We need a small variable frequency drive for 2.2 kW three-phase motors. The buyers build saws, conveyors and pumps, and they mount the drive upright in a cabinet in a dusty workshop. It runs from 380 V mains, plus or minus 15%, and feeds the motor 5.1 A at full load all shift, on whatever mains the site has, in air up to 40 °C. Their panels are already drilled for M4 screws, 113 mm apart across and 174 mm up, and the fitter must reach those screws with the drive closed. There is 100 mm free above and below. Keep it within 140 wide, 210 high and 180 deep, and under 1.8 kg, because one person holds it up while screwing it on.

The operator sets the speed, starts, stops and reads the frequency at the front. Electricians should get at the wiring, and swap the operator panel, with bare hands and no more than 30 N. Supply and motor earths come on M4 ring lugs. Control wires get tugged, so they must stand a 60 N pull. Anything that needs changing within five years must come out with the drive still on the panel. Closed up, it has to be IP20, and the cooling must not carry workshop dust over the electronics.

Plan on 30,000 a year at a factory cost of 65 euros or less. We have our own board line and assembly benches. Within reach are die casters, label printers, sheet-metal and press shops, machinists, moulders, cable makers, extruders and platers, plus the usual component distributors.

**Design reasoning**

**Eighty watts in a dusty cabinet**

Heat decides the layout, so I start there. At full load the power module loses about 65 W, and I allow 15 W for the rest. I want the metal under the module below 85 °C in 40 °C air, which leaves 45 K.

Cooling without a fan would be attractive, because nothing would wear. Still air takes away roughly 6 W/m²K, so I would need 80 / (6 × 45) = 0.30 m² of fin. Over the full 140 × 210 that the brief allows, this means 14 fins about 51 deep. With a 7 mm base, such a sink weighs about 1.2 kg and takes the drive to some 2.2 kg. The limit is 1.8 kg, so a fan it is.

With a fan, 12 fins 48 deep and 120 long are enough. They give 12 × 2 × 0.048 × 0.120 = 0.138 m², and the sink weighs about 0.48 kg. At an assumed 25 W/m²K the fins run 80 / (0.138 × 25) = 23 K above the air. If half of a 60 mm fan's free flow gets through, some 20 m³/h, the air itself warms by 13 K. That puts the sink near 76 °C, an estimate to be tested.

Blowing the air through the whole housing would be simplest, but it would carry sawdust over mains copper. I therefore divide the base with a partition at 68 mm from the panel. Behind it is a duct: air enters through 26 slots at the bottom, passes the fins and leaves through the fan at the top. The slots total about 2,450 mm², more than the 1,940 mm² between the fan's bore and hub. The boards sit in front of the partition and breathe through slots in the sides.

**Where the capacitors go**

Mains at plus 15% rectifies to 380 × 1.15 × 1.414 = 618 V. Two 400 V capacitors in series cover that and leave room for braking. If one is 20% low and the other 20% high, the smaller takes 618 × 0.6 = 371 V, but 420 V if braking lifts the bus to 700 soon after switch-on, before the bleed resistors even them out, so pairs must be matched to within 10%. Each is 30 across and 60 long. Standing on the front of the power board they would reach 81.6 + 60 = 142 mm from the panel. The control board, now at 113, would have to move out by at least 29, and the drive would grow from 160 to about 189 deep. The limit is 180. They hang backwards into the duct instead, beside the sink, where the air also cools them. A film of polycarbonate closes round the cans to within 0.2, which keeps most of the duct's dust behind it.

**Screws that are already in the panel**

The panel holes lie 113 apart. A straight-sided box between the screw heads could be only about 105 wide, while sink, gap and capacitor take 75 + 4 + 30 = 109 before any wall. So I let the housing grow to 124 and cut a 10.5 mm rebate down each corner. The screwdriver runs down the rebate to a 7.5 mm thick ear, with all covers on.

**Housing**

A die-cast aluminium base would be stiff, and at the same 2.5 mm wall it would add only about 0.27 kg. The cost aim rules it out: cast metal does not flex, so the base's two spring hooks become screws in tapped holes, and its seats need machining. I mould the housing in flame-retardant PC-ABS. At 30,000 a year the moulds pay for hooks, bosses, vents and air duct in the same shot. In return, moulding asks for even walls, half a degree of draft, and slides wherever a vent or hook window crosses the pull.

The middle shell hangs on two spring hooks at the top and takes two screws at the bottom. The upper cover does the same, with its screws hidden under the terminal cover.

**Sink and earth**

The sink is one extruded section in 6063, sawn, faced, drilled and tapped. I set the fin pitch to 6.625, an eighth of the module's 53 mm screw spacing, so every tapped hole comes out between two fins and the drill touches no more than the rounding at their roots. The module sits straight on the metal through a window in the partition.

The two earth lugs need metal all the way to the sink. A stamped steel bracket, 2.5 thick and zinc-plated, steps up from the sink to the level of the power board. Its drawn collars give the M4 threads 4.3 mm of length, which saves separate nuts.

**Wiring by hand**

The lower front is a separate terminal cover with two side latches to press. Behind it, a cable plate slides out of grooves, so that the power cores can be laid in from the front. One slot 47.5 wide and 8 high runs along the strip's six ways, three for the mains and three for the motor, and each core goes straight to its screw. The plate's shelf then covers the power screws and carries the control wires on cable ties. A pull on them presses the plate's side tongues against the lips of the shell's grooves, which are thinner, at 1.15. If 60 N lands wholly on one lip, 36.8 long with a lever of 1.8, the stress is 60 × 1.8 / 8.1 = 13 MPa, and PC-ABS yields near 50. The shelf, 2.5 thick and 31 deep, bends edgewise at only 60 × 90 / 4 / 400 = 3 MPa.

**Operator panel**

A fixed panel would save a shell and two latches, but could not be swapped by hand. I make it a 72 × 95 keypad in a pocket, with nine keys, a 22.6 mm knob, five digits and seven lamps. Two arms in its side walls carry the hooks, and finger scoops in the cover reach them. The keys are ABS caps on bought tact switches. Each cap has 0.4 of float, so that no stack of tolerances holds a switch down. The overlay's webs between keys go down to 1.6, so it is laser-cut; the plainer films and pads are die-cut.

**The part that wears**

The fan drops onto four pegs from above. Foam pads under a snap-on grille hold it down, which saves four screws and lets it come out by hand. It unplugs in a bay beside it.

Fan, module, capacitors, terminal strip, encoder, switches, display and screws are all catalogue parts.

**Assembly**

The sink goes into the base from behind, then the back plate snaps on. From the front follow the earth bracket, the film and the soldered power stage. Fan and grille go in from the top. Then come the middle shell, control board, cable plate, upper cover, finished keypad and terminal cover, and the label last.

**Check against the brief**

- Size: met, 124.4 × 185.4 × 160 over the knob, within 140 × 210 × 180.
- Mass: met, about 1.5 kg against 1.8.
- Panel holes, reached with the drive closed: met, 113 × 174 in the open rebates.
- M4 earths: met by two of the bracket's three threads.
- Speed, start, stop and frequency at the front: met by knob, run and stop keys, and display.
- Mains of 380 V, plus or minus 15%: met at the top by the capacitors, 618 V against 800 V, and by the terminal strip, rated 600 V. The strip carries the mains, at most 437 V, and the motor's pulses, about 0.8 × 700 = 560 V rms at the highest bus voltage that the controller allows. A way on the DC bus itself would see more than 600 V, so the strip has none. Running at the low end is to be tested.
- Full load at 40 °C: to be tested; the sink estimate is 76 °C.
- Full load on any mains: missed. I estimate 4 to 8 A of ripple in the capacitors, depending on how stiff the mains is, against some 7 A that they bear. On stiff mains the cabinet needs a 3 mH line reactor. I do not see one fitting inside the 0.3 kg that is left, and not every site needs it. Will you accept it as a separate part, ordered with the drive for such sites? The model below does not have it yet.
- Opening by hand under 30 N: to be tested. I estimate 10 N on each keypad arm and about 20 N on each cover latch, pressed at its notch. The pull that frees the cover's two detents has yet to be worked out; above 30 N, their barbs must shrink.
- 60 N on control wires: met in the plate and its grooves by the working above; the grip of the ties is to be tested. Power cables have no clamp here, so the cabinet must hold them.
- Parts changed within five years: met for the fan, which I expect to last three to five years. It is 25 thick and lifts out into the 100 free above. Its cover should need about 14 N. Capacitor life is to be worked out from ripple and can temperature, and tested.
- IP20 closed: met by the sizes; the widest gap, beside the grille, is about 10, and the test finger is 12. With the keypad out, its lead window is open. At 19 × 11 it stops the 12 mm test finger, which a height of 13 would let in, and the plug still passes, as it does the 15 × 9 opening in the keypad's back. A tool would pass too, so the drive must be dead first.
- Dust: to be tested. The partition keeps the main flow off the boards, but the fan's lead hole, 9 × 7, and two hook windows, 8 × 4, go through it, and the side slots are open to the cabinet. If dust gets through the partition, the hole needs a grommet and the windows caps.
- Cost: not costed; quotes must be set against the 65 euros before release. The snaps, the single sink section, the tapped collars and the screwless fan serve it.

Three more limits remain. The keypad stays on a short lead and cannot move to the cabinet door. With no way on the DC bus, no brake resistor can be connected, so a heavy saw blade takes longer to stop: the controller stretches the ramp, and if need be cuts the pulses, to keep the bus below 700 V. How fast must your saws stop? If the ramp is too slow, the drive needs two more ways, rated for the bus, which the model lacks. And the capacitors drain slowly, so the electrician must wait ten minutes after switch-off. The terminal cover must carry a warning that says so; none is drawn yet. A 150 kΩ resistor across each capacitor sees to it that this is long enough. From 800 V the bus falls to 60 V in 150 kΩ × 680 µF × ln(800 / 60) = 264 s, or 333 s if the capacitors are 20% and the resistors 5% above their nominal values.

Two more of these resistors feed a charge lamp, a red LED on the power board. It stands beside the cable plate's shelf, where it shows once the terminal cover is off. Near 60 V it glows only faintly, so a dark lamp does not shorten the ten minutes. The four resistors together take about 2.5 W of the 15 W that I allow beside the module.

design.py (build123d, millimetres) builds the pieces and their assembly, and ends with product, the parts list, where each made piece names the folder of its shop programs. Its other words: bodies: what moves as one, the first standing still; joins: how the copies of a body hold; joints: a tree, each at 0 in the pose drawn; after: joints that move first; holds_by: the pair that keeps a setting, or hand, or load; stops: copies that meet at the end of a range; cables: drawn only; order: each copy with the way it comes from, and how far; show: about six seconds of the product at work; stands: false if it is held, hung or bolted down; mounted: what a wall, door or bench holds; comes_out: pulls right out; limbs: a latch, tab or flap that bends as part of its piece; yearly: how many are made in a year; spec: the ratings, loads, sizes and flows of such a product; harnesses: wires and cables with their ends, holds and runs, cut to length. Part 1 of 2:

FILE: design.py
"""Variable frequency drive, 2.2 kW, three-phase 380 V, IP20.

The pieces are built with the drive lying on its back: x across, y toward the fan, z out from the cabinet panel.
"""
from functools import cache
from math import radians, tan

from build123d import *


# Housing
WIDTH, HEIGHT = 123, 184  # at the seam of base and shell; the draft adds to both
REBATE, CORNER_R, REBATE_R = 10.5, 3.5, 4  # corner rebates let a screwdriver reach the ears
WALL, RIB, DRAFT = 2.5, 1.6, 0.5
SLOPE = tan(radians(DRAFT))
SKIN, LIP, LIP_H, PLAY = 1.15, 1.2, 2, 0.2  # lap joints
BARB, LATCH_BARB, DETENT, NOSE, LEAD_IN, SLACK = 0.75, 1.1, 0.55, 3, 1.5, 0.2  # snap hooks
HOOK_PLAY, HOOK_GAP, CATCH_W = WALL - SKIN - LIP, 2, 5  # the arms of the top hooks stand free of the wall
BASE_Z, SHELL_Z, FRONT_Z = 78, 128.5, 150
EAR_T, EAR_HOLE, EAR_PITCH = 7.5, 5, (113, 174)  # for four ISO 7045 M4 panel screws
BACK_T, PARTITION_Z, COLLAR_Z = 2, 68, 74.5
FLOOR_Z = PARTITION_Z + WALL
BAFFLE_Y, BACK_RIB_L, BACK_RIBS = 50, 125, (-30, 30)
BACK_HOOK_X, BACK_HOOK_W, BACK_CATCH_Z, BACK_FINGER = 43, 7, 3, 15
BASE_HOOK_X, BASE_HOOK_W, BASE_CATCH_Z = 37, 9, 80.5
TOP_HOOK_X, TOP_HOOK_W, TOP_CATCH_Z, TOP_ROOT_Z = 28, 11.5, 126, 140
SIDE_HOOK_Y, LATCH_Y, SIDE_HOOK_W, SIDE_CATCH_Z = -30.5, -67.5, 9, 121.5
LATCH_ROOT_Z, LATCH_NOTCH, SLIT = 143, 3, 1.6
LATCH_STOP, LATCH_TRAVEL = (6, RIB), 1
INLET, INLET_PITCH, INLET_COUNT, INLET_Z = (4, 25), (7, 29), (13, 2), 37
LABEL, LABEL_T, LABEL_SEAT, LABEL_X, LABEL_Y, LABEL_Z = (72.5, 38), 0.1, (78, 41), 61.3, 21, 31
CODE_SEAT, CODE_Z, SEAT_Y = (57, 12), 64, 22
VENT, VENT_PITCH, VENT_COUNT = (22, 3), (27, 5.6), (2, 6)  # mirrored on the left side
VENT_SEAT, VENT_AT, VENT_X = (55, 37), (34.5, 101), 61.1
DECK_Z, DECK_T, DECK_Y = 105.6, 2, (-57, 64)
ENTRY_W, ENTRY_Z, ENTRY_LAP, PLATE_T, TONGUE = 88, 89.5, 3, 2.7, 1.6
PLATE_Y, SHELF = PLATE_T + PLAY / 2 - HEIGHT / 2, DECK_Z + DECK_T - ENTRY_Z
WIRE_SLOT, KNOCKOUT_W, KNOCKOUT_PITCH, BRIDGE_T = 8, 20, 25, 0.9  # a slot of 8 keeps a finger 20 from live parts
TIE_SLOT, TIE_PITCH, TIE_INSET = (2, 3.2), 11, 4.5  # for cable ties 2.5 wide
BOSS_D, PILOT_D, CLEAR_D = 6.4, 2.3, 3.2  # for 2.9 tapping screws
COVER_SCREWS, LUG = [(-53, -31), (53, -31)], (9, 13)
SHELL_SCREWS, SHELL_LUG, SHELL_LUG_Z = [(-52, -68), (52, -68)], (48, -63), BASE_Z + LIP_H + PLAY  # the lug's inner corner

# Front
COVER_STEP, COVER_T, SEAM_Y, SEAM_GAP = 0.7, 3.5, -25.5, 0.3
PANEL_X, PANEL_WAIST_X, PANEL_FOOT_X = 50.5, 47.7, 44.2
PANEL_FOOT_Y, PANEL_TIP_Y, PANEL_R, CROWN = -72, -76, 12, 3
MOAT_X, MOAT_TOP_Y, MOAT_FOOT_Y, MOAT_TIP_Y, MOAT_DEPTH, MOAT_BANK = 56.5, 77.5, -80, -86.5, 1.7, 58
BEVEL_Z, BEVEL_ANGLE, EDGE_R = FRONT_Z - 1, 52, 1
OVER_Z = FRONT_Z + CROWN + 1
SCOOP, SCOOP_X, SCOOP_Y, SCOOP_TILT = (20, 13), 33, 35, 60

# Fan, 60 frame with holes on a 50 square
FAN, FAN_T, FAN_BORE, FAN_HOLES, FAN_HUB, FAN_Y, FAN_Z = 60, 25, 57, 50, 28, 60, 37.5
WELL, WELL_WALL, WELL_LEDGE = (82, 60.6), 2.1, 1.2  # a bay beside the fan takes its plug
FAN_CATCH, FAN_HOOK_X, FAN_HOOK_W = 12, 35, 7
FAN_PAD, FAN_PAD_T, FAN_GAP = (8, 8), 3, 2  # foam takes up the fan's 0.5 of tolerance
GRILLE_Y = FAN_Y + FAN_T + FAN_GAP
GRILLE_T, GRILLE_D, GRILLE_H, GRILLE_SLOT, GRILLE_RINGS = 2, 57, 3, 3.5, (24.5, 19, 13.5)
GRIP, GRIP_X, FINGER_SLOT = (2.4, 54), 29.8, 42
LEAD_HOLE, LEAD_AT = (9, 7), (35, 65)

# Keypad, about the middle of its back
KEYPAD, KEYPAD_T, KEYPAD_WALL, KEYPAD_Y, POCKET_WALL = (72, 95), 15.5, 1.8, 32, 2
KEYPAD_Z = FRONT_Z - KEYPAD_T
FACE_Z = KEYPAD_T - KEYPAD_WALL
OVERLAY, OVERLAY_BOW, OVERLAY_T = (64.4, 90.4), 1.8, 0.25
WINDOW, WINDOW_AT, FILTER, FILTER_T = (52.5, 16), (-4, 21.4), (55, 19), 0.5
LAMPS = [(-26.7 + 15.7 * i, 38.7) for i in range(4)] + [(27.2, 31 - 8 * i) for i in range(3)]
LAMP_HOLE = 3.3
OVAL_KEY, ROUND_KEY, KEY_PROUD = (7.1, 5.6), (5.2, 5.2), 0.8
KEY_FLANGE, KEY_FLANGE_T, KEY_WALL, KEY_POST, KEY_TRAVEL = 0.8, 1, 1.2, 2.4, 0.3
KEY_FLOAT = 0.4  # between flange and face, so that no stack of tolerances holds a switch down
KEY_BACK = -KEY_FLOAT - KEY_FLANGE_T
CROSS_X, CROSS_Y, CROSS_PITCH, ROW_X, ROW_Y, ROW_PITCH, RUN_Y = -11, -12.5, 13.2, -1.1, -36.8, 19.9, -22.7
KEYS = {  # x, y, turn
    "up": (CROSS_X, CROSS_Y + CROSS_PITCH, 0), "down": (CROSS_X, CROSS_Y - CROSS_PITCH, 0),
    "program": (CROSS_X - CROSS_PITCH, CROSS_Y, 90), "shift": (CROSS_X + CROSS_PITCH, CROSS_Y, 90),
    "quick": (ROW_X - ROW_PITCH, ROW_Y, 0), "function": (ROW_X, ROW_Y, 0), "enter": (CROSS_X, CROSS_Y, 0),
    "run": (ROW_X + ROW_PITCH, RUN_Y, 0), "stop": (ROW_X + ROW_PITCH, ROW_Y, 0)}
KNOB_AT, KNOB_D, KNOB_SKIRT, KNOB_H = (20.4, -2.2), 22.6, 6.5, 9.5
KNOB_HUB, KNOB_WALL, KNOB_FLUTES = 10, 1.5, 42
KNOB_Z = KEYPAD_T + 0.5
CRUSH_RIB, CRUSH = 0.6, 0.1  # six ribs in the knob's bore, 0.2 tight across the shaft
SHAFT_D, SHAFT_FLAT, SHAFT_TOP, ENCODER_H = 6, 4.5, 17.5, 5.5  # flatted shaft of a 12 mm encoder
SWITCH_BODY, SWITCH_H = 3.5, 5
ARM_TIP_Y, ARM_ROOT_Y, ARM_H, ARM_SLIT = -2, 19, 13.3, 1  # latch arms along the side walls
PRESS_RIB, PRESS_PROUD = (12, 1.2), 1.8
KEYPAD_HOOK_Y, KEYPAD_HOOK_W, KEYPAD_WINDOW = 2, 7, 3.7
KEY_BOARD, KEY_BOARD_Z = (66, 89), 4.9
KEYPAD_SCREWS = [(-29, -28.5), (29, -29.5), (-19, 39), (29, 39)]
KEYPAD_POSTS, KEYPAD_PLUG, PLUG_WINDOW = [(-19, -22), (9, -29.5), (3, 3)], (-22, 7.5), (15, 9)
LEAD_WINDOW = (19, 11)  # in the pocket's floor; a height of 11 stops a 12 mm test finger

# Power stage and control
BOARD_T = 1.6
MODULE, MODULE_H, MODULE_AT, MODULE_PITCH, MODULE_CLAMP_Z = (48, 56.7), 12, (19, -6), 53, 2  # Easy 2B package
MODULE_WINDOW = (65, 59)
MODULE_SCREWS = [(MODULE_AT[0] + side * MODULE_PITCH / 2, MODULE_AT[1]) for side in (-1, 1)]
SINK_L, SINK_BASE, FIN_H, FIN_ROOT, FIN_TIP, FINS = 120, 7, 48, 2, 1.3, 12
FIN_PITCH = MODULE_PITCH / 8  # every tapped hole comes out between two fins
SINK_W = (FINS - 1) * FIN_PITCH + FIN_ROOT
SINK_SCREWS = [(MODULE_AT[0] + i * FIN_PITCH, MODULE_AT[1] + y) for i in (-5, 5) for y in (-52, 52)]
CAP_D, CAP_L, CAP_HOLE, CAPS = 30, 60, 31.5, [(-37.5, -22), (-37.5, 15)]
POWER_W, POWER_Y, POWER_Z = 114, (-74, 78), PARTITION_Z + MODULE_H
POWER_SCREWS, POWER_POSTS = [(-52, 73), (52, 73), (-52, -46)], [(-43, -72), (-5, -72)]
STRIP_AT, STRIP_PITCH, STRIP_WAYS = (-10, -66), 8.25, 6  # three ways for the mains, three for the motor
BLEEDERS, CHARGE_LAMP = [(-40, y) for y in (32, 40, 48, 56)], (-52, -59.8)  # the lamp shows beside the cable plate's shelf
EARTH_X, EARTH_W, EARTH_T, EARTH_BEND, EARTH_COLLAR = MODULE_AT[0] + 2.5 * FIN_PITCH, 22, 2.5, 2, 1.8
EARTH_START, EARTH_RISER, EARTH_END = -40, -56, -86
EARTH_FOOT, EARTH_BOND, EARTH_LUGS = (EARTH_X + FIN_PITCH / 2, -46), (EARTH_X, -67), [(EARTH_X + x, -80) for x in (-5.25, 5.25)]
WASHER_T, CAPTIVE_T = 0.5, 0.8  # loose and captive spring washers, pressed flat
CONTROL_W, CONTROL_Y, CONTROL_Z = 94, (-57, 62), 113
CONTROL_SCREWS, CONTROL_RIB_Y = [(x, y) for x in (-42, 42) for y in (-51, 56)], -42
FAN_PLUG, POWER_PLUG, CONTROL_PLUG, LINK_PLUG = (36, 69), (4, 71), (4, 55), (30, 4)


def skin(z):
    """Inset of the drafted outer face of base and shell at depth z."""
    return -abs(z - BASE_Z) * SLOPE


def pad(sketch, z0, z1, mode=Mode.ADD, draft=DRAFT, plane=Plane.XY):
    """Extrudes a sketch from z0 to z1 over a plane, narrowing by the draft."""
    start = Plane(plane.offset(z0).origin, z_dir=plane.z_dir * (z1 - z0))
    prisms = extrude(plane.offset(z0) * sketch, abs(z1 - z0), dir=start.z_dir, mode=Mode.PRIVATE).solids()
    add([p.draft(p.faces() - p.faces().filter_by(plane), start, draft) if draft else p for p in prisms], mode=mode)


def pocket(sketch, z0, z1, draft=DRAFT, plane=Plane.XY):
    return pad(sketch, z0, z1, Mode.SUBTRACT, draft, plane)


def rects(size, *places, r=0, grow=0):
    """Sketch of like rectangles."""
    w, h = (s + 2 * grow for s in size)
    with BuildSketch() as sketch, Locations(*places or [(0, 0)]):
        RectangleRounded(w, h, r + grow) if r else Rectangle(w, h)
    return sketch.sketch


def band(width, y0, y1, r=0):
    return rects((width, y1 - y0), (0, (y0 + y1) / 2), r=r)


def discs(d, *places):
    """Sketch of like circles."""
    with BuildSketch() as sketch, Locations(*places or [(0, 0)]):
        Circle(d / 2)
    return sketch.sketch


def outline(inset):
    """Section of the housing: a rectangle with a rebate at each corner."""
    w, h = WIDTH - 2 * inset, HEIGHT - 2 * inset
    with BuildSketch() as sketch:
        Rectangle(w, h - 2 * REBATE)
        Rectangle(w - 2 * REBATE, h)
        corners = sketch.vertices().sort_by_distance((0, 0, 0))
        fillet(corners[4:], CORNER_R - inset)
        fillet(sketch.vertices().sort_by_distance((0, 0, 0))[:4], REBATE_R + inset)
    return sketch.sketch


HOOK_FACE = WIDTH / 2 - skin(SHELL_Z) - WALL + LIP
TOP = Plane((0, 0, 0), x_dir=(1, 0, 0), z_dir=(0, 1, 0))  # looks down on the fan: u = x, v = -z


@cache
def hook(reach, width, thick=LIP, barb=BARB, eased=False):
    """Snap hook: an arm along z behind x = 0, whose barb catches an edge at z = reach. Eased to 45 degrees, it lets go under a pull."""
    root, crest = (reach - 0.4, reach + barb) if eased else (reach + SLACK,) * 2
    tip, half = reach + NOSE, width / 2
    with BuildPart() as part:
        pad(rects((thick, width), (-thick / 2, 0)), 0, tip)
        with BuildSketch(Plane.XZ):
            Polygon((-0.4, root), (barb, crest), (barb, tip), (-0.4, tip), align=None)
        extrude(amount=half - 0.3, both=True)
        # A ramp and two chamfers lead it in
        with BuildSketch(Plane.XZ):
            Polygon((barb, crest + 0.5), (barb, tip), (-0.45, tip), align=None)
        extrude(amount=width, both=True, mode=Mode.SUBTRACT)
        with BuildSketch(Plane.YZ), Locations((-half, tip), (half, tip)):
            RegularPolygon(LEAD_IN, 4)
        extrude(amount=thick + barb, both=True, mode=Mode.SUBTRACT)
    return part.part


def eye_hook(reach, width, thick=LIP):
    """A spring arm along z behind x = 0, whose eye drops over a catch that ends at z = reach."""
    with BuildPart() as part:
        pad(rects((thick, width), (-thick / 2, 0)), 0, reach + NOSE)
        chamfer(part.edges().group_by(Axis.Z)[-1].sort_by(Axis.X)[-1], 0.4)
        pocket(band(CATCH_W + 2 * PLAY, reach - WALL, reach + SLACK), 0, -thick, 0, Plane.YZ)
    return part.part


def catch():
    """A ramp that reaches from the wall into the eye of a hook, whose outer face is x = 0. It starts at the seam, z = 0."""
    with BuildPart() as part:
        with BuildSketch(Plane.XZ):
            Polygon((HOOK_GAP + 1, 0), (HOOK_GAP + 1, WALL), (-LATCH_BARB, WALL), (-LATCH_BARB, WALL - 0.5), (0.2, 0), align=None)
        extrude(amount=CATCH_W / 2, both=True)
    return part.part


def end_hooks(x, z, gap, ends=(1,)):
    """Places of two hooks at depth z, a gap inside the top wall (1) or the bottom wall (-1)."""
    y = HEIGHT / 2 - skin(z) - WALL - gap
    return [Pos(i * x, end * y, z) * Rot(Z=end * 90) for end in ends for i in (-1, 1)]


def at_hooks(x, width, y0=HEIGHT / 2 - 3, y1=HEIGHT / 2 + 1):
    """Sketch of two patches of the top wall, one at each hook."""
    return rects((width, y1 - y0), *[(i * x, (y0 + y1) / 2) for i in (-1, 1)])


def end_windows(x, width, z):
    """Windows through the top wall for two hooks whose noses lie at depth z."""
    with BuildPart() as part:
        pad(rects((width, NOSE), (-x, -z), (x, -z)), HEIGHT / 2 + 2, HEIGHT / 2 - 3, draft=0, plane=TOP)
    return part.part


def back_windows():
    return end_windows(BACK_HOOK_X, BACK_HOOK_W, BACK_CATCH_Z + NOSE / 2)


def lower_corners(grow=0):
    """Sketch of what lies beyond the inner corners of the shell's two screw lugs."""
    return rects((20, 20), *[(i * (SHELL_LUG[0] + 10), SHELL_LUG[1] - 10) for i in (-1, 1)], r=1, grow=grow)


def base_top_cuts():
    """The fan well with its sloping mouth, the ledges for its cover, its air opening and four locating pegs."""
    mouth, middle = GRILLE_Y + GRILLE_T, (0, -FAN_Z)
    with BuildPart() as part:
        pad(rects((2 * FAN_HOOK_X, WELL[1]), middle, grow=PLAY + 5), mouth + 5, mouth, draft=45, plane=TOP)
        pad(rects(WELL, middle, grow=PLAY), mouth + 5, GRILLE_Y, plane=TOP)
        pad(rects((WELL[0] - 2 * WELL_LEDGE, WELL[1]), middle, grow=PLAY), mouth + 5, FAN_Y, plane=TOP)
        pad(discs(FAN_BORE, middle), FAN_Y, FAN_Y - 4, plane=TOP)
        pocket(Pos(middle) * discs(3.8, *GridLocations(FAN_HOLES, FAN_HOLES, 2, 2)), FAN_Y, FAN_Y + 3, 3, TOP)
    return part.part


def base_inlets():
    with BuildPart() as part:
        slots = Pos(0, INLET_Z) * rects(INLET, *GridLocations(*INLET_PITCH, *INLET_COUNT), r=1.5)
        pad(slots, HEIGHT / 2 + 2, HEIGHT / 2 - 3, draft=1, plane=Plane.XZ)
    return part.part


def earth_entry():
    return rects((EARTH_W - 1, 6), (EARTH_X, -HEIGHT / 2))


def make_base():
    rear = skin(0)
    well = band(WELL[0] + 2 * WELL_WALL, FAN_Y - WELL_WALL, HEIGHT)
    fan_catches = rects((FAN_HOOK_W + 1, NOSE + 1), *[(i * FAN_HOOK_X, GRILLE_Y - FAN_CATCH - (NOSE + 1) / 2) for i in (-1, 1)])
    sink_rim = rects((SINK_W, SINK_L), grow=2 * PLAY + RIB) - rects((SINK_W, SINK_L), grow=2 * PLAY)
    with BuildPart() as part:
        pad(outline(rear), 0, BASE_Z)
        pad(rects((WIDTH, HEIGHT), r=CORNER_R, grow=-rear), 0, EAR_T)
        pocket(discs(EAR_HOLE, *GridLocations(*EAR_PITCH, 2, 2)), 0, EAR_T, 0)
        # Air duct behind the partition, with the seat of the back plate
        pocket(outline(rear + WALL) - well, 0, PARTITION_Z)
        pocket(outline(rear + WALL), 0, FAN_Z - WELL[1] / 2 - WELL_WALL)
        pocket(outline(rear + SKIN), 0, BACK_T)
        pocket(at_hooks(BACK_HOOK_X, BACK_HOOK_W + 1, GRILLE_Y, HEIGHT / 2 - rear - WALL - 0.1), 0, BACK_CATCH_Z + NOSE + 0.1)
        # Two corner ribs locate the heat sink
        pad(Pos(MODULE_AT) * (sink_rim & rects((16, 16), *[(-SINK_W / 2, i * SINK_L / 2) for i in (-1, 1)])), PARTITION_Z, PARTITION_Z - 4)
        # Lip, two spring hooks and two screw bosses for the middle shell; the lip leaves room for catches and earth lugs
        pad(outline(WALL - LIP), BASE_Z, BASE_Z + LIP_H)
        pocket(outline(WALL - LIP_H * SLOPE), BASE_Z + LIP_H, FLOOR_Z)
        pocket(at_hooks(BASE_HOOK_X, BASE_HOOK_W + 5) + earth_entry(), BASE_Z + LIP_H, BASE_Z)
        with Locations(end_hooks(BASE_HOOK_X, BASE_Z, HOOK_GAP)), Locations((0, 0, FLOOR_Z - BASE_Z)):
            add(eye_hook(BASE_CATCH_Z - FLOOR_Z, BASE_HOOK_W))
        pad(discs(BOSS_D, *SHELL_SCREWS), FLOOR_Z, SHELL_LUG_Z)
        pocket(discs(PILOT_D, *SHELL_SCREWS), SHELL_LUG_Z, FLOOR_Z, 0)
        # Collars, bosses and openings of the partition
        pad(rects(MODULE_WINDOW, MODULE_AT, r=2, grow=RIB) + discs(CAP_HOLE + 2 * RIB, *CAPS), FLOOR_Z, COLLAR_Z)
        pad(discs(BOSS_D, *POWER_SCREWS) + discs(3, *POWER_POSTS), FLOOR_Z, POWER_Z)
        pocket(discs(PILOT_D, *POWER_SCREWS), POWER_Z, FLOOR_Z, 0)
        pocket(rects(MODULE_WINDOW, MODULE_AT, r=2) + discs(CAP_HOLE, *CAPS), COLLAR_Z, PARTITION_Z)
        pocket(Pos(EARTH_X, 0) * band(EARTH_W + 1, EARTH_RISER - 2, EARTH_START + 0.5), FLOOR_Z, PARTITION_Z)
        pocket(discs(3.4, *SINK_SCREWS) + rects(LEAD_HOLE, LEAD_AT, r=1.5), FLOOR_Z, PARTITION_Z - 1)
        pocket(fan_catches, FLOOR_Z, PARTITION_Z - 1)
        pocket(fan_catches, 0, FAN_Z - WELL[1] / 2 + 1)
        # Fan well, air inlets, hook windows and label seats
        add([base_top_cuts(), base_inlets(), back_windows(), back_windows().mirror(Plane.XZ)], mode=Mode.SUBTRACT)
        seats = rects(LABEL_SEAT, (SEAT_Y, LABEL_Z), r=1.5) + rects(CODE_SEAT, (SEAT_Y, CODE_Z), r=1.5)
        pocket(seats, WIDTH / 2 + 1, LABEL_X, plane=Plane.YZ)
    return part.part


def make_back_plate():
    with BuildPart() as part:
        pad(outline(skin(BACK_T) + SKIN + PLAY), BACK_T, 0)
        # Stiffeners, and baffles that send the air through the fins
        pad(rects((RIB, BACK_RIB_L), *[(x, BAFFLE_Y - BACK_RIB_L / 2) for x in BACK_RIBS]), BACK_T, 3 * BACK_T)
        pad(rects((WIDTH - 3 * WALL, RIB), (0, BAFFLE_Y)), BACK_T, PARTITION_Z - SINK_BASE - FIN_H - 1)
        pad(rects((CAP_D + 6, RIB), CAPS[1]), BACK_T, POWER_Z - CAP_L - 3)
        with Locations(end_hooks(BACK_HOOK_X, BACK_T, HOOK_PLAY, (1, -1))):
            add(hook(BACK_CATCH_Z - BACK_T, BACK_HOOK_W))
        # A slit behind each hook leaves it on a springy finger
        pocket(rects((2 * BACK_FINGER, SLIT), *GridLocations(2 * BACK_HOOK_X, HEIGHT - 8.6, 2, 2), r=0.7), 0, BACK_T, 0)
    return part.part


def make_fan_cover():
    w, h = (s - PLAY for s in WELL)
    with BuildPart() as part:
        pad(rects((w, h), r=1), 0, GRILLE_T)
        pad(discs(GRILLE_D), GRILLE_T, GRILLE_T + GRILLE_H, draft=20)
        fillet(part.edges().group_by(Axis.Z)[-1], 0.8)
        pocket(discs(GRILLE_D - 3), 0, GRILLE_H, 20)
        with BuildSketch(mode=Mode.PRIVATE) as slots:
            for r in GRILLE_RINGS:
                Circle(r)
                Circle(r - GRILLE_SLOT, mode=Mode.SUBTRACT)
            with PolarLocations(0, 3):
                Rectangle(3, GRILLE_D, mode=Mode.SUBTRACT)
        pocket(slots.sketch, GRILLE_H, GRILLE_T + GRILLE_H, 0)
        # A bar overhangs a finger slot at each side
        pocket(rects((w, FINGER_SLOT), *[(i * (GRIP_X + w / 2), 0) for i in (-1, 1)], r=3), 0, GRILLE_T, 0)
        pad(rects(GRIP, (-GRIP_X, 0), (GRIP_X, 0), r=0.8), GRILLE_T, GRILLE_T + GRILLE_H)
        # Four detents, which let go under a pull
        with Locations(Rot(X=180)), GridLocations(2 * FAN_HOOK_X, 0, 2, 1), PolarLocations(h / 2, 2, 90):
            add(hook(FAN_CATCH, FAN_HOOK_W, eased=True))
    return part.part


def make_fan_pad():
    with BuildPart() as part:
        pad(rects(FAN_PAD, r=2), 0, FAN_PAD_T, draft=0)
    return part.part


def shell_side_cuts():
    """Vent slots in their shallow seat, and the two windows for the terminal cover, on the right side."""
    outside, inside = WIDTH / 2 + 2, WIDTH / 2 - 3
    with BuildPart() as part:
        pad(rects(VENT_SEAT, VENT_AT, r=2), outside, VENT_X, plane=Plane.YZ)
        pad(Pos(VENT_AT) * rects(VENT, *GridLocations(*VENT_PITCH, *VENT_COUNT), r=1.2), outside, inside, plane=Plane.YZ)
        windows = [(y, SIDE_CATCH_Z - NOSE / 2) for y in (SIDE_HOOK_Y, LATCH_Y)]
        pad(rects((SIDE_HOOK_W, NOSE), *windows), outside, inside, draft=0, plane=Plane.YZ)
    return part.part


def catch_grooves():
    """Two shallow grooves in the top wall, along which the mould reaches the backs of the front catches."""
    with BuildPart() as part:
        pad(at_hooks(TOP_HOOK_X, CATCH_W + 1.4, HEIGHT / 2 - 10, HEIGHT / 2 - RIB), BASE_Z, TOP_CATCH_Z)
    return part.part


def make_middle_shell():
    front, deck_top = skin(SHELL_Z), DECK_Z + DECK_T
    inner_w, inner_h = (s - 2 * (front + SKIN) for s in (WIDTH, HEIGHT))
    with BuildPart() as part:
        pad(outline(front), SHELL_Z, BASE_Z)
        # Rooms before and behind the deck, and the ways past its ends
        pocket(outline(front + WALL), SHELL_Z, deck_top)
        pocket(outline(front + WALL) - band(WIDTH, *DECK_Y), SHELL_Z, BASE_Z)
        pocket(outline(WALL), BASE_Z, DECK_Z)
        # Laps for the lips and hooks of base and covers
        pocket(outline(SKIN), BASE_Z, SHELL_LUG_Z)
        pocket(outline(front + SKIN), SHELL_Z, SHELL_Z - LIP_H - PLAY)
        pocket(outline(front + SKIN - 0.5), SHELL_Z, SHELL_Z - 1, 30)
        pocket(rects((inner_w, SIDE_HOOK_W + 1), (0, SIDE_HOOK_Y), (0, LATCH_Y)), SHELL_Z, SIDE_CATCH_Z - NOSE - 1)
        # Catches for the top hooks, two screw lugs, and an arch for the earth lugs
        for x, width, seam, edge in (BASE_HOOK_X, BASE_HOOK_W, BASE_Z, BASE_CATCH_Z), (TOP_HOOK_X, TOP_HOOK_W, SHELL_Z, TOP_CATCH_Z):
            inside = HEIGHT / 2 - skin(seam) - WALL
            pad(at_hooks(x, width + 4, inside + 0.05, inside + 2), seam, edge)
            with Locations(end_hooks(x, seam, HOOK_GAP)), Locations(Rot(X=180 * (edge < seam))):
                add(catch())
        add(catch_grooves(), mode=Mode.SUBTRACT)
        pad(outline(SKIN / 2) & lower_corners(), SHELL_LUG_Z, SHELL_LUG_Z + WALL, draft=0)
        pocket(discs(CLEAR_D, *SHELL_SCREWS), SHELL_LUG_Z, SHELL_LUG_Z + WALL, 0)
        pocket(earth_entry(), BASE_Z, ENTRY_Z - WALL)
        # Cable entry, with a grooved post at each side
        posts = [(i * (ENTRY_W / 2 + 2.5), -inner_h / 2 + 2.6) for i in (-1, 1)]
        pad(rects((6, 3.6), *posts), ENTRY_Z - 2, SHELL_Z - LIP_H - PLAY)
        pocket(band(ENTRY_W + 2 * ENTRY_LAP, -inner_h / 2, -inner_h / 2 + TONGUE + 1), SHELL_Z, ENTRY_Z)
        pocket(band(ENTRY_W, -HEIGHT, -inner_h / 2 + 5), SHELL_Z, ENTRY_Z)
        # Bosses for control board and upper cover, and a rib under the terminals
        pad(discs(BOSS_D, *CONTROL_SCREWS) + rects((60, RIB), (0, CONTROL_RIB_Y)), deck_top, CONTROL_Z)
        pad(discs(BOSS_D, *CONTROL_SCREWS), DECK_Z, CONTROL_Z - 10.5)
        pocket(discs(PILOT_D, *CONTROL_SCREWS), CONTROL_Z, CONTROL_Z - 9, 0)
        pad(discs(BOSS_D, *COVER_SCREWS), deck_top, SHELL_Z)
        pocket(discs(PILOT_D, *COVER_SCREWS), SHELL_Z, SHELL_Z - 9, 0)
        pocket(discs(3, *COVER_SCREWS), DECK_Z, SHELL_Z - 11)
        # Vents and hook windows
        side = shell_side_cuts()
        add([side, side.mirror(Plane.YZ)], mode=Mode.SUBTRACT)
        add(end_windows(BASE_HOOK_X, BASE_HOOK_W, BASE_CATCH_Z + NOSE / 2), mode=Mode.SUBTRACT)
        add(end_windows(TOP_HOOK_X, TOP_HOOK_W, TOP_CATCH_Z - NOSE / 2), mode=Mode.SUBTRACT)
    return part.part


def make_cable_plate():
    """Slides in over the wired power terminals. Its shelf covers them, and carries the control wires, whose ties go in first."""
    high = SHELL_Z - ENTRY_Z - LIP_H - PLAY  # the terminal cover's lip keeps it in its grooves
    knockouts = [(i * KNOCKOUT_PITCH, SHELF + 1 + WIRE_SLOT / 2) for i in (-1, 0, 1)]
    with BuildPart() as part:
        with BuildSketch(Plane.YZ):  # the tongues taper with their grooves, and bear along their whole length
            Polygon((0, 0), (high, 0), (high, TONGUE + PLAY / 2 + high * SLOPE), (0, TONGUE + PLAY / 2), align=None)
        extrude(amount=ENTRY_W / 2 + ENTRY_LAP - 0.6, both=True)
        pad(band(ENTRY_W - 1.2, 0, high), TONGUE, PLATE_T)
        # One slot along the whole strip, so that each core runs straight to its screw
        pocket(rects((STRIP_WAYS * STRIP_PITCH - 2, 2 * WIRE_SLOT), (STRIP_AT[0], -PLAY / 2), r=2), 0, PLATE_T, 0)
        pocket(rects((KNOCKOUT_W, WIRE_SLOT), *knockouts, r=2.5) - rects((KNOCKOUT_W, WIRE_SLOT), *knockouts, r=2.5, grow=-1.2), 0, PLATE_T, 0)
        pad(rects((RIB, 2), *[(x + i * KNOCKOUT_W / 4, y + WIRE_SLOT / 2 - 0.6) for x, y in knockouts for i in (-1, 1)]), PLATE_T, PLATE_T - BRIDGE_T, draft=0)
        pad(band(ENTRY_W - 1.6, SHELF - WALL, SHELF), 0, PLATE_Y - DECK_Y[0] + 1)
        ties = [(x + i * TIE_PITCH / 2, TIE_INSET) for x, _ in knockouts for i in (-1, 1)]
        pocket(rects(TIE_SLOT, *ties, r=0.5), SHELF - WALL, SHELF, 0, TOP)
    return part.part


def shield(top, side, foot, tip, r, waist=None):
    """A U-shaped field on the front: its sides run down to the foot corners, and an arc through the tip joins them."""
    with BuildSketch() as sketch:
        with BuildLine():
            for i in (-1, 1):
                ends = (i * side, top), (i * foot[0], foot[1])
                ThreePointArc(ends[0], (i * waist, SEAM_Y), ends[1]) if waist else Line(*ends)
            ThreePointArc((-foot[0], foot[1]), (0, tip), foot)
            Line((-side, top), (side, top))
        make_face()
        fillet(sketch.vertices().sort_by(Axis.Y)[:2 if waist else 4], r)
    return sketch.sketch


def panel(inset=0):
    return shield(HEIGHT / 2 + 2, PANEL_X - inset, (PANEL_FOOT_X - inset, PANEL_FOOT_Y + inset), PANEL_TIP_Y + inset, PANEL_R - inset, PANEL_WAIST_X - inset)


def cover_body(inset, z0, sunk):
    """Both covers as one solid: a frame, a moat and the crowned panel. With an inset and sunk faces it is the room inside them."""
    edge_z, half = FRONT_Z - 0.7 * sunk, PANEL_X + 3
    with BuildPart() as crown:
        with BuildSketch(Plane.XZ):
            with BuildLine():
                ThreePointArc((-half, edge_z), (0, edge_z + CROWN), (half, edge_z))
                Polyline((half, edge_z), (half, z0), (-half, z0), (-half, edge_z))
            make_face()
        extrude(amount=HEIGHT, both=True)
        pad(panel(0.7 * sunk), FRONT_Z - sunk - 2, OVER_Z, Mode.INTERSECT, 3)
        pad(outline(inset), z0, OVER_Z, Mode.INTERSECT)
        if not sunk:
            fillet(crown.faces().sort_by(Axis.Z)[-1].edges(), EDGE_R)
    with BuildPart() as part:
        pad(outline(inset), z0, FRONT_Z - sunk)
        if not sunk:
            fillet(part.edges().group_by(Axis.Z)[-1], EDGE_R)
            pocket(shield(MOAT_TOP_Y, MOAT_X, (MOAT_X - 1, MOAT_FOOT_Y), MOAT_TIP_Y, 3.5), FRONT_Z, FRONT_Z - MOAT_DEPTH, MOAT_BANK)
        add(crown.part)
    return part.part


def keypad_pocket(grow):
    """The pocket with its bevel and a finger scoop at each side; grown, it is the outside of their walls."""
    flare = (OVER_Z - BEVEL_Z + grow / 2) * tan(radians(BEVEL_ANGLE))
    with BuildPart() as part:
        pad(rects(KEYPAD, (0, KEYPAD_Y), r=1.5, grow=2 * PLAY + grow), OVER_Z, KEYPAD_Z - grow)
        pad(rects(KEYPAD, (0, KEYPAD_Y), r=1.5, grow=PLAY + grow + flare), OVER_Z, BEVEL_Z - grow / 2, draft=BEVEL_ANGLE)
        for i in (-1, 1):
            place = Plane(Pos(i * SCOOP_X, SCOOP_Y, FRONT_Z + 2) * Rot(Z=SCOOP_TILT) * Rot(X=90))
            with BuildSketch(place):
                Ellipse(SCOOP[0] + grow, SCOOP[1] + grow)
                split(bisect_by=Plane.ZX)
            revolve(axis=Axis(place.origin, place.x_dir))
    return part.part


@cache
def covers():
    """The front before it is divided into upper cover and terminal cover."""
    inner = skin(SHELL_Z) + WALL
    with BuildPart() as part:
        add(cover_body(-COVER_STEP, SHELL_Z, 0))
        pad(outline(inner - LIP), SHELL_Z, SHELL_Z - LIP_H)
        add(cover_body(inner - LIP_H * SLOPE, SHELL_Z - LIP_H, COVER_T), mode=Mode.SUBTRACT)
    return part.part


def make_upper_cover():
    edge, crown = SEAM_Y + SEAM_GAP / 2, FRONT_Z + 0.5
    with BuildPart() as walls:
        add(keypad_pocket(POCKET_WALL))
        pad(band(WIDTH - 2, edge - 1, edge + POCKET_WALL), OVER_Z, SHELL_Z)
        pocket(band(CONTROL_W + 2, edge - 2, edge + 4), SHELL_Z, KEYPAD_Z - POCKET_WALL)
        add(cover_body(0.5, SHELL_Z, WALL), mode=Mode.INTERSECT)
    with BuildPart() as part:
        add([covers(), walls.part])
        pad(band(2 * WIDTH, edge - LIP_H * SLOPE, HEIGHT), SHELL_Z - LIP_H, OVER_Z, Mode.INTERSECT)
        add(keypad_pocket(0), mode=Mode.SUBTRACT)
        # Windows in the pocket floor for the keypad's lead and for its hooks, whose travel they stop
        windows = rects((KEYPAD_WINDOW, KEYPAD_HOOK_W + 1.5), *[(i * ((KEYPAD[0] - KEYPAD_WINDOW) / 2 + HOOK_PLAY), KEYPAD_HOOK_Y) for i in (-1, 1)])
        pocket(Pos(0, KEYPAD_Y) * (windows + rects(LEAD_WINDOW, KEYPAD_PLUG, r=4)), KEYPAD_Z, KEYPAD_Z - POCKET_WALL, 0)
        # Two spring hooks at the top, each tied to the wall by a rib, and two screw lugs under the terminal cover
        pocket(at_hooks(TOP_HOOK_X, TOP_HOOK_W + 5), SHELL_Z - LIP_H, SHELL_Z)
        with Locations(end_hooks(TOP_HOOK_X, SHELL_Z, HOOK_GAP)), Locations(Pos(Z=crown - SHELL_Z) * Rot(X=180)):
            add(eye_hook(crown - TOP_CATCH_Z, TOP_HOOK_W, RIB))
        pad(at_hooks(TOP_HOOK_X, LIP, HEIGHT / 2 - WALL - HOOK_GAP, HEIGHT / 2 - 1), crown, TOP_ROOT_Z)
        pad(rects(LUG, *COVER_SCREWS, r=1), SHELL_Z, SHELL_Z + WALL)
        pocket(discs(CLEAR_D, *COVER_SCREWS), SHELL_Z, SHELL_Z + WALL, 0)
    return part.part


def latch_cuts():
    """The two slits and the nail notch that make a press latch of the right wall."""
    slits = [(LATCH_Y + i * (SIDE_HOOK_W + SLIT) / 2, LATCH_ROOT_Z - 10) for i in (-1, 1)]
    with BuildPart() as part:
        pad(rects((SLIT, 20), *slits), WIDTH / 2 + 2, WIDTH / 2 - 3, draft=0, plane=Plane.YZ)
        pad(rects((SIDE_HOOK_W, 2 * LATCH_NOTCH), (LATCH_Y, SHELL_Z)), WIDTH / 2 + 2, HOOK_FACE, draft=0, plane=Plane.YZ)
    return part.part


def below_seam():
    with BuildPart() as part:
        pad(band(2 * WIDTH, -HEIGHT, SEAM_Y - SEAM_GAP / 2), SHELL_Z - LIP_H, OVER_Z)
    return part.part


def make_terminal_cover():
    with BuildPart() as part:
        add(covers())
        add(below_seam(), mode=Mode.INTERSECT)
        for y, barb, eased in (SIDE_HOOK_Y, DETENT, True), (LATCH_Y, LATCH_BARB, False):
            with Locations(Pos(0, y, SHELL_Z) * Rot(X=180)), PolarLocations(HOOK_FACE, 2):
                add(hook(SHELL_Z - SIDE_CATCH_Z, SIDE_HOOK_W, LIP, barb, eased))
        add([latch_cuts(), latch_cuts().mirror(Plane.YZ)], mode=Mode.SUBTRACT)
        # A rib behind each latch ends its travel
        stops = [(i * (HOOK_FACE - LIP - LATCH_TRAVEL - LATCH_STOP[0] / 2), LATCH_Y) for i in (-1, 1)]
        pad(rects(LATCH_STOP, *stops), FRONT_Z - COVER_T, SHELL_Z - LIP_H)
    return part.part


def make_rating_label():
    with BuildPart() as part:
        pad(rects(LABEL, r=1.5), 0, LABEL_T, draft=0)
    return part.part


def overlay_outline(grow=0):
    w, h = (s / 2 + grow for s in OVERLAY)
    with BuildSketch() as sketch:
        with BuildLine():
            for i in (-1, 1):
                ThreePointArc((i * w, -h), (i * (w + OVERLAY_BOW), 0), (i * w, h))
                Line((-w, i * h), (w, i * h))
        make_face()
        fillet(sketch.vertices(), 2.5 + grow)
    return sketch.sketch


def key_outline(size, grow=0):
    with BuildSketch() as sketch:
        Ellipse(size[0] + grow, size[1] + grow) if size[0] > size[1] else Circle(size[0] + grow)
    return sketch.sketch


def face_openings(play):
    """Openings for keys, lamps, display and knob shaft, alike in keypad front and overlay."""
    with BuildSketch() as sketch:
        for name, (x, y, turn) in KEYS.items():
            with Locations((x, y)):
                add(key_outline(ROUND_KEY if name == "enter" else OVAL_KEY, play), rotation=turn)
        add([discs(LAMP_HOLE, *LAMPS), discs(SHAFT_D + 2, KNOB_AT), rects(WINDOW, WINDOW_AT, r=1)])
    return sketch.sketch


def arm_slits():
    """The slits under the face and at the tip that make a latch arm of the keypad's right wall."""
    slits = rects((ARM_ROOT_Y - ARM_TIP_Y, ARM_SLIT), ((ARM_ROOT_Y + ARM_TIP_Y) / 2, ARM_H + ARM_SLIT / 2))
    slits += Pos(ARM_TIP_Y - SLIT / 2, 0) * band(SLIT, 0, ARM_H + ARM_SLIT)
    with BuildPart() as part:
        pad(slits, KEYPAD[0] / 2 + 1, KEYPAD[0] / 2 - KEYPAD_WALL - 0.5, draft=0, plane=Plane.YZ)
    return part.part


def make_keypad_front():
    seat, board_top = KEYPAD_T - OVERLAY_T, KEY_BOARD_Z + BOARD_T
    with BuildPart() as part:
        pad(rects(KEYPAD, r=1.5), 0, KEYPAD_T)
        fillet(part.edges().group_by(Axis.Z)[-1], 0.6)
        pocket(rects([s - 2 * KEYPAD_WALL for s in KEYPAD], r=0.8), 0, FACE_Z)
        pocket(overlay_outline(PLAY), KEYPAD_T, seat, 0)
        pocket(rects(FILTER, WINDOW_AT, r=1, grow=PLAY), seat, seat - FILTER_T, 0)
        pocket(face_openings(PLAY), FACE_Z, KEYPAD_T, 0)
        pad(discs(4.6, *KEYPAD_SCREWS), FACE_Z, board_top)
        pocket(discs(1.7, *KEYPAD_SCREWS), board_top, FACE_Z, 0)
        # Each arm's free end lies in a scoop, with two press ribs at its mouth and a hook behind
        add([arm_slits(), arm_slits().mirror(Plane.YZ)], mode=Mode.SUBTRACT)
        ribs = rects(PRESS_RIB, *[(ARM_TIP_Y + PRESS_RIB[0] / 2, ARM_H - i * PRESS_RIB[1]) for i in (0.5, 2.5)])
        for i in (-1, 1):
            pad(ribs, i * (KEYPAD[0] / 2 - 1), i * (KEYPAD[0] / 2 + PRESS_PROUD), draft=0, plane=Plane.YZ)
        with Locations(Pos(0, KEYPAD_HOOK_Y) * Rot(X=180)), PolarLocations(KEYPAD[0] / 2, 2):
            add(hook(POCKET_WALL, KEYPAD_HOOK_W, KEYPAD_WALL))
    return part.part


def latch_room(size, top):
    """A keypad plate, cut back up to y = top where the latches bend in."""
    return rects(size, r=1) - [Pos(i * KEYPAD[0] / 2, 0) * band(8, ARM_TIP_Y - 1, top, r=1) for i in (-1, 1)]


def make_keypad_back():
    with BuildPart() as part:
        pad(latch_room([s - 2 * (KEYPAD_WALL + 0.15) for s in KEYPAD], ARM_ROOT_Y + 1), 0, KEYPAD_WALL, draft=0)
        pad(discs(7.6, *KEYPAD_SCREWS) + discs(2.2, *KEYPAD_POSTS), KEYPAD_WALL, KEY_BOARD_Z)
        pocket(discs(5, *KEYPAD_SCREWS), 0, KEY_BOARD_Z - KEYPAD_WALL)
        pocket(discs(2.4, *KEYPAD_SCREWS) + rects(PLUG_WINDOW, KEYPAD_PLUG, r=1), 0, KEY_BOARD_Z, 0)
    return part.part


def make_overlay():
    with BuildPart() as part:
        pad(overlay_outline() - face_openings(2 * PLAY), 0, OVERLAY_T, draft=0)
    return part.part


def make_display_filter():
    with BuildPart() as part:
        pad(rects(FILTER, r=1), 0, FILTER_T, draft=0)
    return part.part


def make_key(size):
    """A hollow cap whose flange lies behind the keypad's face at z = 0, with a post down to its switch."""
    top = KEYPAD_WALL + KEY_PROUD
    with BuildPart() as part:
        pad(key_outline(size), -KEY_FLOAT, top, draft=0)
        fillet(part.edges().group_by(Axis.Z)[-1], 0.6)
        pad(key_outline(size, KEY_FLANGE), -KEY_FLOAT, KEY_BACK, draft=0)
        pocket(key_outline(size, -KEY_WALL), KEY_BACK, top - KEY_WALL, 0)
        pad(discs(KEY_POST), top - KEY_WALL, KEY_BOARD_Z + BOARD_T + SWITCH_H - FACE_Z, draft=1)
    return part.part


def make_oval_key():
    return make_key(OVAL_KEY)


def make_round_key():
    return make_key(ROUND_KEY)


def flatted(grow=0):
    return discs(SHAFT_D + 2 * grow) - band(SHAFT_D, SHAFT_FLAT - SHAFT_D / 2 + grow, SHAFT_D)


def make_knob():
    r, hub, dome = KNOB_D / 2, KNOB_HUB / 2, KNOB_H - 1
    rim = r - 0.3
    with BuildPart() as part:
        with BuildSketch(Plane.XZ):
            with BuildLine():
                RadiusArc((hub, dome), (rim, KNOB_SKIRT), 14)
                Polyline((rim, KNOB_SKIRT), (r, 0), (r - KNOB_WALL - 0.3, 0), (rim - KNOB_WALL - 0.3, KNOB_SKIRT - 0.8), (hub - 0.5, dome - KNOB_WALL),
                         (hub - 0.6, 3), (0, 3), (0, KNOB_H), (hub - 0.4, KNOB_H), (hub, dome))
            make_face()
        revolve()
        with BuildSketch(*[Plane.XZ.rotated((0, 0, 5 + 60 * i)) for i in range(6)]):
            Polygon((hub - 1, dome - 0.5), (rim - 0.6, KNOB_SKIRT - 0.3), (rim - 0.6, KNOB_SKIRT + 1.1), (hub - 1, KNOB_H), align=None)
        extrude(amount=0.5, both=True)
        with PolarLocations(r, KNOB_FLUTES):
            Cone(0.3, 0.75, KNOB_SKIRT + 1, align=(Align.CENTER, Align.CENTER, Align.MIN), mode=Mode.SUBTRACT)
        off = CRUSH_RIB / 2 - CRUSH
        ribs = discs(CRUSH_RIB, *PolarLocations(SHAFT_D / 2 + off, 4, 180, 240), *[(x, SHAFT_FLAT - SHAFT_D / 2 + off) for x in (-1.5, 1.5)])
        pocket(flatted(PLAY / 2) - ribs, 0, KEY_BOARD_Z + BOARD_T + SHAFT_TOP - KNOB_Z, 0)
    return part.part


def sink_section():
    """Extruded section, with the seat of the module on y = 0 and tapered fins below it."""
    with BuildSketch() as sketch:
        Rectangle(SINK_W, SINK_BASE, align=(Align.CENTER, Align.MAX))
        with Locations((0, -SINK_BASE)), GridLocations(FIN_PITCH, 0, FINS, 1):
            Polygon((-FIN_ROOT / 2, 0), (-FIN_TIP / 2, -FIN_H), (FIN_TIP / 2, -FIN_H), (FIN_ROOT / 2, 0), align=None)
        fillet(sketch.vertices().group_by(Axis.Y)[1].sort_by(Axis.X)[1:-1], 1.5)
        fillet(sketch.vertices().group_by(Axis.Y)[0], 0.5)
    return sketch.sketch


SINK_HOLES = {size: [(x - MODULE_AT[0], y - MODULE_AT[1]) for x, y in places]
              for size, places in {3: SINK_SCREWS, 4: MODULE_SCREWS + [EARTH_FOOT]}.items()}


def make_heat_sink():
    with BuildPart() as part:
        pad(sink_section(), -SINK_L / 2, SINK_L / 2, draft=0, plane=Plane.XZ)
        for size, places in SINK_HOLES.items():
            with Locations(*places):
                Hole(size / 2, SINK_BASE + 3)
    return part.part


def make_earth_bracket():
    """Joins the M4 earth terminals of supply and motor to the sink, metal on metal. The board's land only earths the filter."""
    with BuildPart() as part:
        with BuildSketch(Plane.YZ) as side:
            inner, outer = EARTH_RISER + EARTH_T / 2, EARTH_RISER - EARTH_T / 2
            Polygon((EARTH_START, 0), (EARTH_START, EARTH_T), (inner, EARTH_T), (inner, MODULE_H), (EARTH_END, MODULE_H),
                    (EARTH_END, MODULE_H - EARTH_T), (outer, MODULE_H - EARTH_T), (outer, 0), align=None)
            for corner, r in {(inner, EARTH_T): 0, (outer, MODULE_H - EARTH_T): 0, (inner, MODULE_H): EARTH_T, (outer, 0): EARTH_T}.items():
                fillet(side.vertices().sort_by_distance(corner)[0], EARTH_BEND + r)
        extrude(amount=EARTH_W / 2, both=True)
        own = Pos(-EARTH_X, 0)
        pad(own * discs(4 + EARTH_T, EARTH_BOND, *EARTH_LUGS), MODULE_H, MODULE_H - EARTH_T - EARTH_COLLAR, draft=0)
        pocket(own * (discs(4.5, EARTH_FOOT) + discs(4, EARTH_BOND, *EARTH_LUGS)), 0, MODULE_H, 0)
    return part.part


def make_insulating_sheet():
    with BuildPart() as part:
        with BuildSketch():
            add(band(POWER_W + 2, POWER_Y[0] + 5, FAN_Y, r=3))
            # The film closes round the cans against the duct's dust
            add([rects(MODULE_WINDOW, MODULE_AT, r=2), discs(CAP_D + 2 * PLAY, *CAPS), lower_corners(1)], mode=Mode.SUBTRACT)
            add(rects((16, 9), POWER_SCREWS[2], r=4), mode=Mode.SUBTRACT)
            add(Pos(EARTH_X, 0) * band(EARTH_W + 2, EARTH_END, EARTH_RISER + 2, r=1), mode=Mode.SUBTRACT)
        extrude(amount=0.25)
    return part.part


def make_board(sketch):
    with BuildPart() as part:
        pad(sketch, 0, BOARD_T, draft=0)
    return part.part


def make_power_board():
    screws = [discs(CLEAR_D, *POWER_SCREWS), discs(4.3, EARTH_BOND), discs(9, *MODULE_SCREWS)]
    pins = [discs(2, *[(x, y + i) for x, y in CAPS for i in (-5, 5)]), Pos(STRIP_AT) * discs(1.8, *GridLocations(STRIP_PITCH, 0, STRIP_WAYS, 1))]
    return make_board(band(POWER_W, *POWER_Y, r=2) - lower_corners(0.5) - screws - pins)


def make_control_board():
    return make_board(band(CONTROL_W, *CONTROL_Y, r=2) - discs(CLEAR_D, *CONTROL_SCREWS))


def make_keypad_board():
    encoder_lugs = Pos(KNOB_AT) * rects((2.5, 2), (0, -5.6), (0, 5.6), r=0.9)
    return make_board(latch_room(KEY_BOARD, ARM_ROOT_Y - 4) - discs(2.4, *KEYPAD_SCREWS) - encoder_lugs)


# Bought parts

def make_screw(d, length, head_d, head_h, tapping=False):
    """Cross-recessed pan head screw."""
    tip, point = (0.1 * d, 0.8 * d) if tapping else (0.38 * d, 0.12 * d)
    with BuildPart() as part:
        with BuildSketch(Plane.XZ):
            Polygon((0, -length), (tip, -length), (d / 2, point - length), (d / 2, 0), (head_d / 2, 0), (head_d / 2, head_h / 2),
                    (0.31 * head_d, head_h), (0, head_h), align=None)
        revolve()
        with Locations((0, 0, head_h)), PolarLocations(0, 2, angular_range=180):
            Box(head_d / 2, d / 4, head_h, mode=Mode.SUBTRACT)
    return part.part


def make_captive_screw():
    """M4 x 10 pan head screw with its captive conical washer, which bears on z = 0."""
    with BuildPart() as part:
        add(Pos(Z=CAPTIVE_T) * make_screw(4, 10, 8, 3.1))
        pad(discs(8.4), 0, CAPTIVE_T, draft=0)
    return part.part


def make_washer(bore, d):
    with BuildPart() as part:
        pad(discs(d) - discs(bore), 0, WASHER_T, draft=0)
    return part.part


def make_fan_frame():
    with BuildPart() as part:
        pad(rects((FAN, FAN), r=4) - discs(FAN_BORE) - discs(4.3, *GridLocations(FAN_HOLES, FAN_HOLES, 2, 2)), 0, FAN_T, draft=0)
        pad(discs(FAN_HUB) + rects((FAN - 1, 3)) + rects((3, FAN - 1)), FAN_T - 3, FAN_T, draft=0)
        pad(discs(8), 5, FAN_T, draft=0)
    return part.part


def make_fan_rotor():
    with BuildPart() as part:
        with PolarLocations(FAN_BORE / 3, 7), Locations((0, 0, 11)):
            Box(18, 20, 1.2, rotation=(50, 0, 0))
        pad(discs(FAN_BORE - 2), 0, FAN_T, Mode.INTERSECT, 0)
        pad(discs(FAN_HUB), 2, FAN_T - 3.2, draft=0)
        pocket(discs(8.1), 4.9, FAN_T, 0)
    return part.part


def make_power_module():
    ears = [(i * MODULE_PITCH / 2, 0) for i in (-1, 1)]
    with BuildPart() as part:
        pad(rects(MODULE, r=3), 0, MODULE_H, draft=0)
        pocket(discs(9.5, *ears), MODULE_CLAMP_Z, MODULE_H, 0)
        pad(rects((MODULE_PITCH + 9.8, 12), r=3), 0, MODULE_CLAMP_Z, draft=0)
        pocket(discs(4.5, *ears), 0, MODULE_H, 0)
    return part.part


def make_bus_capacitor():
    with BuildPart() as part:
        pad(discs(CAP_D), 0, -CAP_L, draft=0)
        fillet(part.edges().filter_by(GeomType.CIRCLE), 1)
    return part.part


def make_bleed_resistor():
    """Axial resistor, held off the board by its bent leads."""
    with BuildPart() as part:
        pad(rects((15.8, 0.8)), 0, 3.4, draft=0)
        pocket(rects((14.2, 2)), 0, 2.6, 0)
        pad(discs(4, (0, 3)), -6, 6, draft=0, plane=Plane.YZ)
    return part.part


def make_barrier_strip():
    with BuildPart() as part:
        pad(rects((STRIP_WAYS * STRIP_PITCH + 1.5, 13)), 0, 16, draft=0)
        pocket(rects((STRIP_PITCH - 1.25, 13), *(Pos(0, -1.5) * p for p in GridLocations(STRIP_PITCH, 0, STRIP_WAYS, 1))), 9, 16, 0)
        screw = make_screw(3.5, 5, 6.4, 2.6)
        with Locations((0, -0.5, 9)), GridLocations(STRIP_PITCH, 0, STRIP_WAYS, 1):
            add(screw)
    return part.part


def make_display():
    high, pitch, bar = FACE_Z - KEY_BOARD_Z - BOARD_T, 10.2, 4.8
    with BuildPart() as part:
        pad(rects((5 * pitch, WINDOW[1] - 0.5)), 0, high, draft=0)
        with BuildSketch(Plane.XY.offset(high)), GridLocations(pitch, 0, 5, 1):
            with GridLocations(0, bar, 1, 3):
                SlotOverall(bar - 1, 0.9)
            with GridLocations(bar, bar, 2, 2):
                SlotOverall(bar - 1, 0.9, rotation=90)
        extrude(amount=-0.2, mode=Mode.SUBTRACT)
    return part.part


def make_lamp():
    with BuildPart() as part:
        pad(discs(3), 0, KEYPAD_T - KEY_BOARD_Z - BOARD_T - 0.2, draft=0)
        fillet(part.edges().sort_by(Axis.Z)[-1], 1.4)
        pad(discs(4), 0, 4.5, draft=0)
    return part.part


def make_switch():
    with BuildPart() as part:
        pad(rects((6, 6)), 0, SWITCH_BODY, draft=0)
        pocket(discs(3.6), SWITCH_BODY, 1.5 - KEY_TRAVEL, 0)
    return part.part


def make_switch_plunger():
    with BuildPart() as part:
        pad(discs(3.5), 1.5, SWITCH_H, draft=0)
    return part.part


def make_encoder():
    with BuildPart() as part:
        pad(rects((13.2, 12.4)), 0, ENCODER_H, draft=0)
        pad(discs(SHAFT_D + 1.4), ENCODER_H, ENCODER_H + 2, draft=0)
        pocket(discs(SHAFT_D + 0.06), 1, ENCODER_H + 2, 0)
    return part.part

def make_encoder_shaft():
    with BuildPart() as part:
        pad(flatted(), 1, SHAFT_TOP, draft=0)
        pad(discs(SHAFT_D), 1, ENCODER_H + 3, draft=0)
    return part.part


UPRIGHT = Pos(0, 0, HEIGHT / 2 + COVER_STEP) * Rot(X=90)
ON_KEYPAD = UPRIGHT * Pos(0, KEYPAD_Y, KEYPAD_Z)
ON_KEY_BOARD = ON_KEYPAD * Pos(Z=KEY_BOARD_Z + BOARD_T)
ON_FAN = UPRIGHT * Pos(0, FAN_Y, FAN_Z) * Rot(X=-90)


def at(x, y, z):
    """A point of the lying drive, as the drive stands."""
    return [round(v, 2) for v in (UPRIGHT * Pos(x, y, z)).position]


if __name__ == "__main__":
    oval_key, lamp, switch, plunger, capacitor = make_oval_key(), make_lamp(), make_switch(), make_switch_plunger(), make_bus_capacitor()
    resistor = make_bleed_resistor()
    sink_screw, earth_screw, captive_screw, fan_pad = make_screw(3, 10, 5.6, 2.4), make_screw(4, 8, 8, 3.1), make_captive_screw(), make_fan_pad()
    case_screw, keypad_screw = make_screw(2.9, 9.5, 5.5, 2.4, True), make_screw(2.2, 9.5, 4.2, 1.8, True)
    wave_washer, lock_washer = make_washer(3.2, 7), make_washer(4.3, 8)
    sink_seats = [UPRIGHT * Pos(*p, FLOOR_Z) for p in SINK_SCREWS]
    foot_seat, earth_seats = UPRIGHT * Pos(*EARTH_FOOT, PARTITION_Z + EARTH_T), [UPRIGHT * Pos(*p, POWER_Z) for p in EARTH_LUGS]
    key_places = {name: ON_KEYPAD * Pos(x, y, FACE_Z) * Rot(Z=turn) for name, (x, y, turn) in KEYS.items()}
    assembly = Compound(children=[
        UPRIGHT * make_base(),  # Base-1
        UPRIGHT * make_back_plate(),  # Back plate-1
        UPRIGHT * make_middle_shell(),  # Middle shell-1
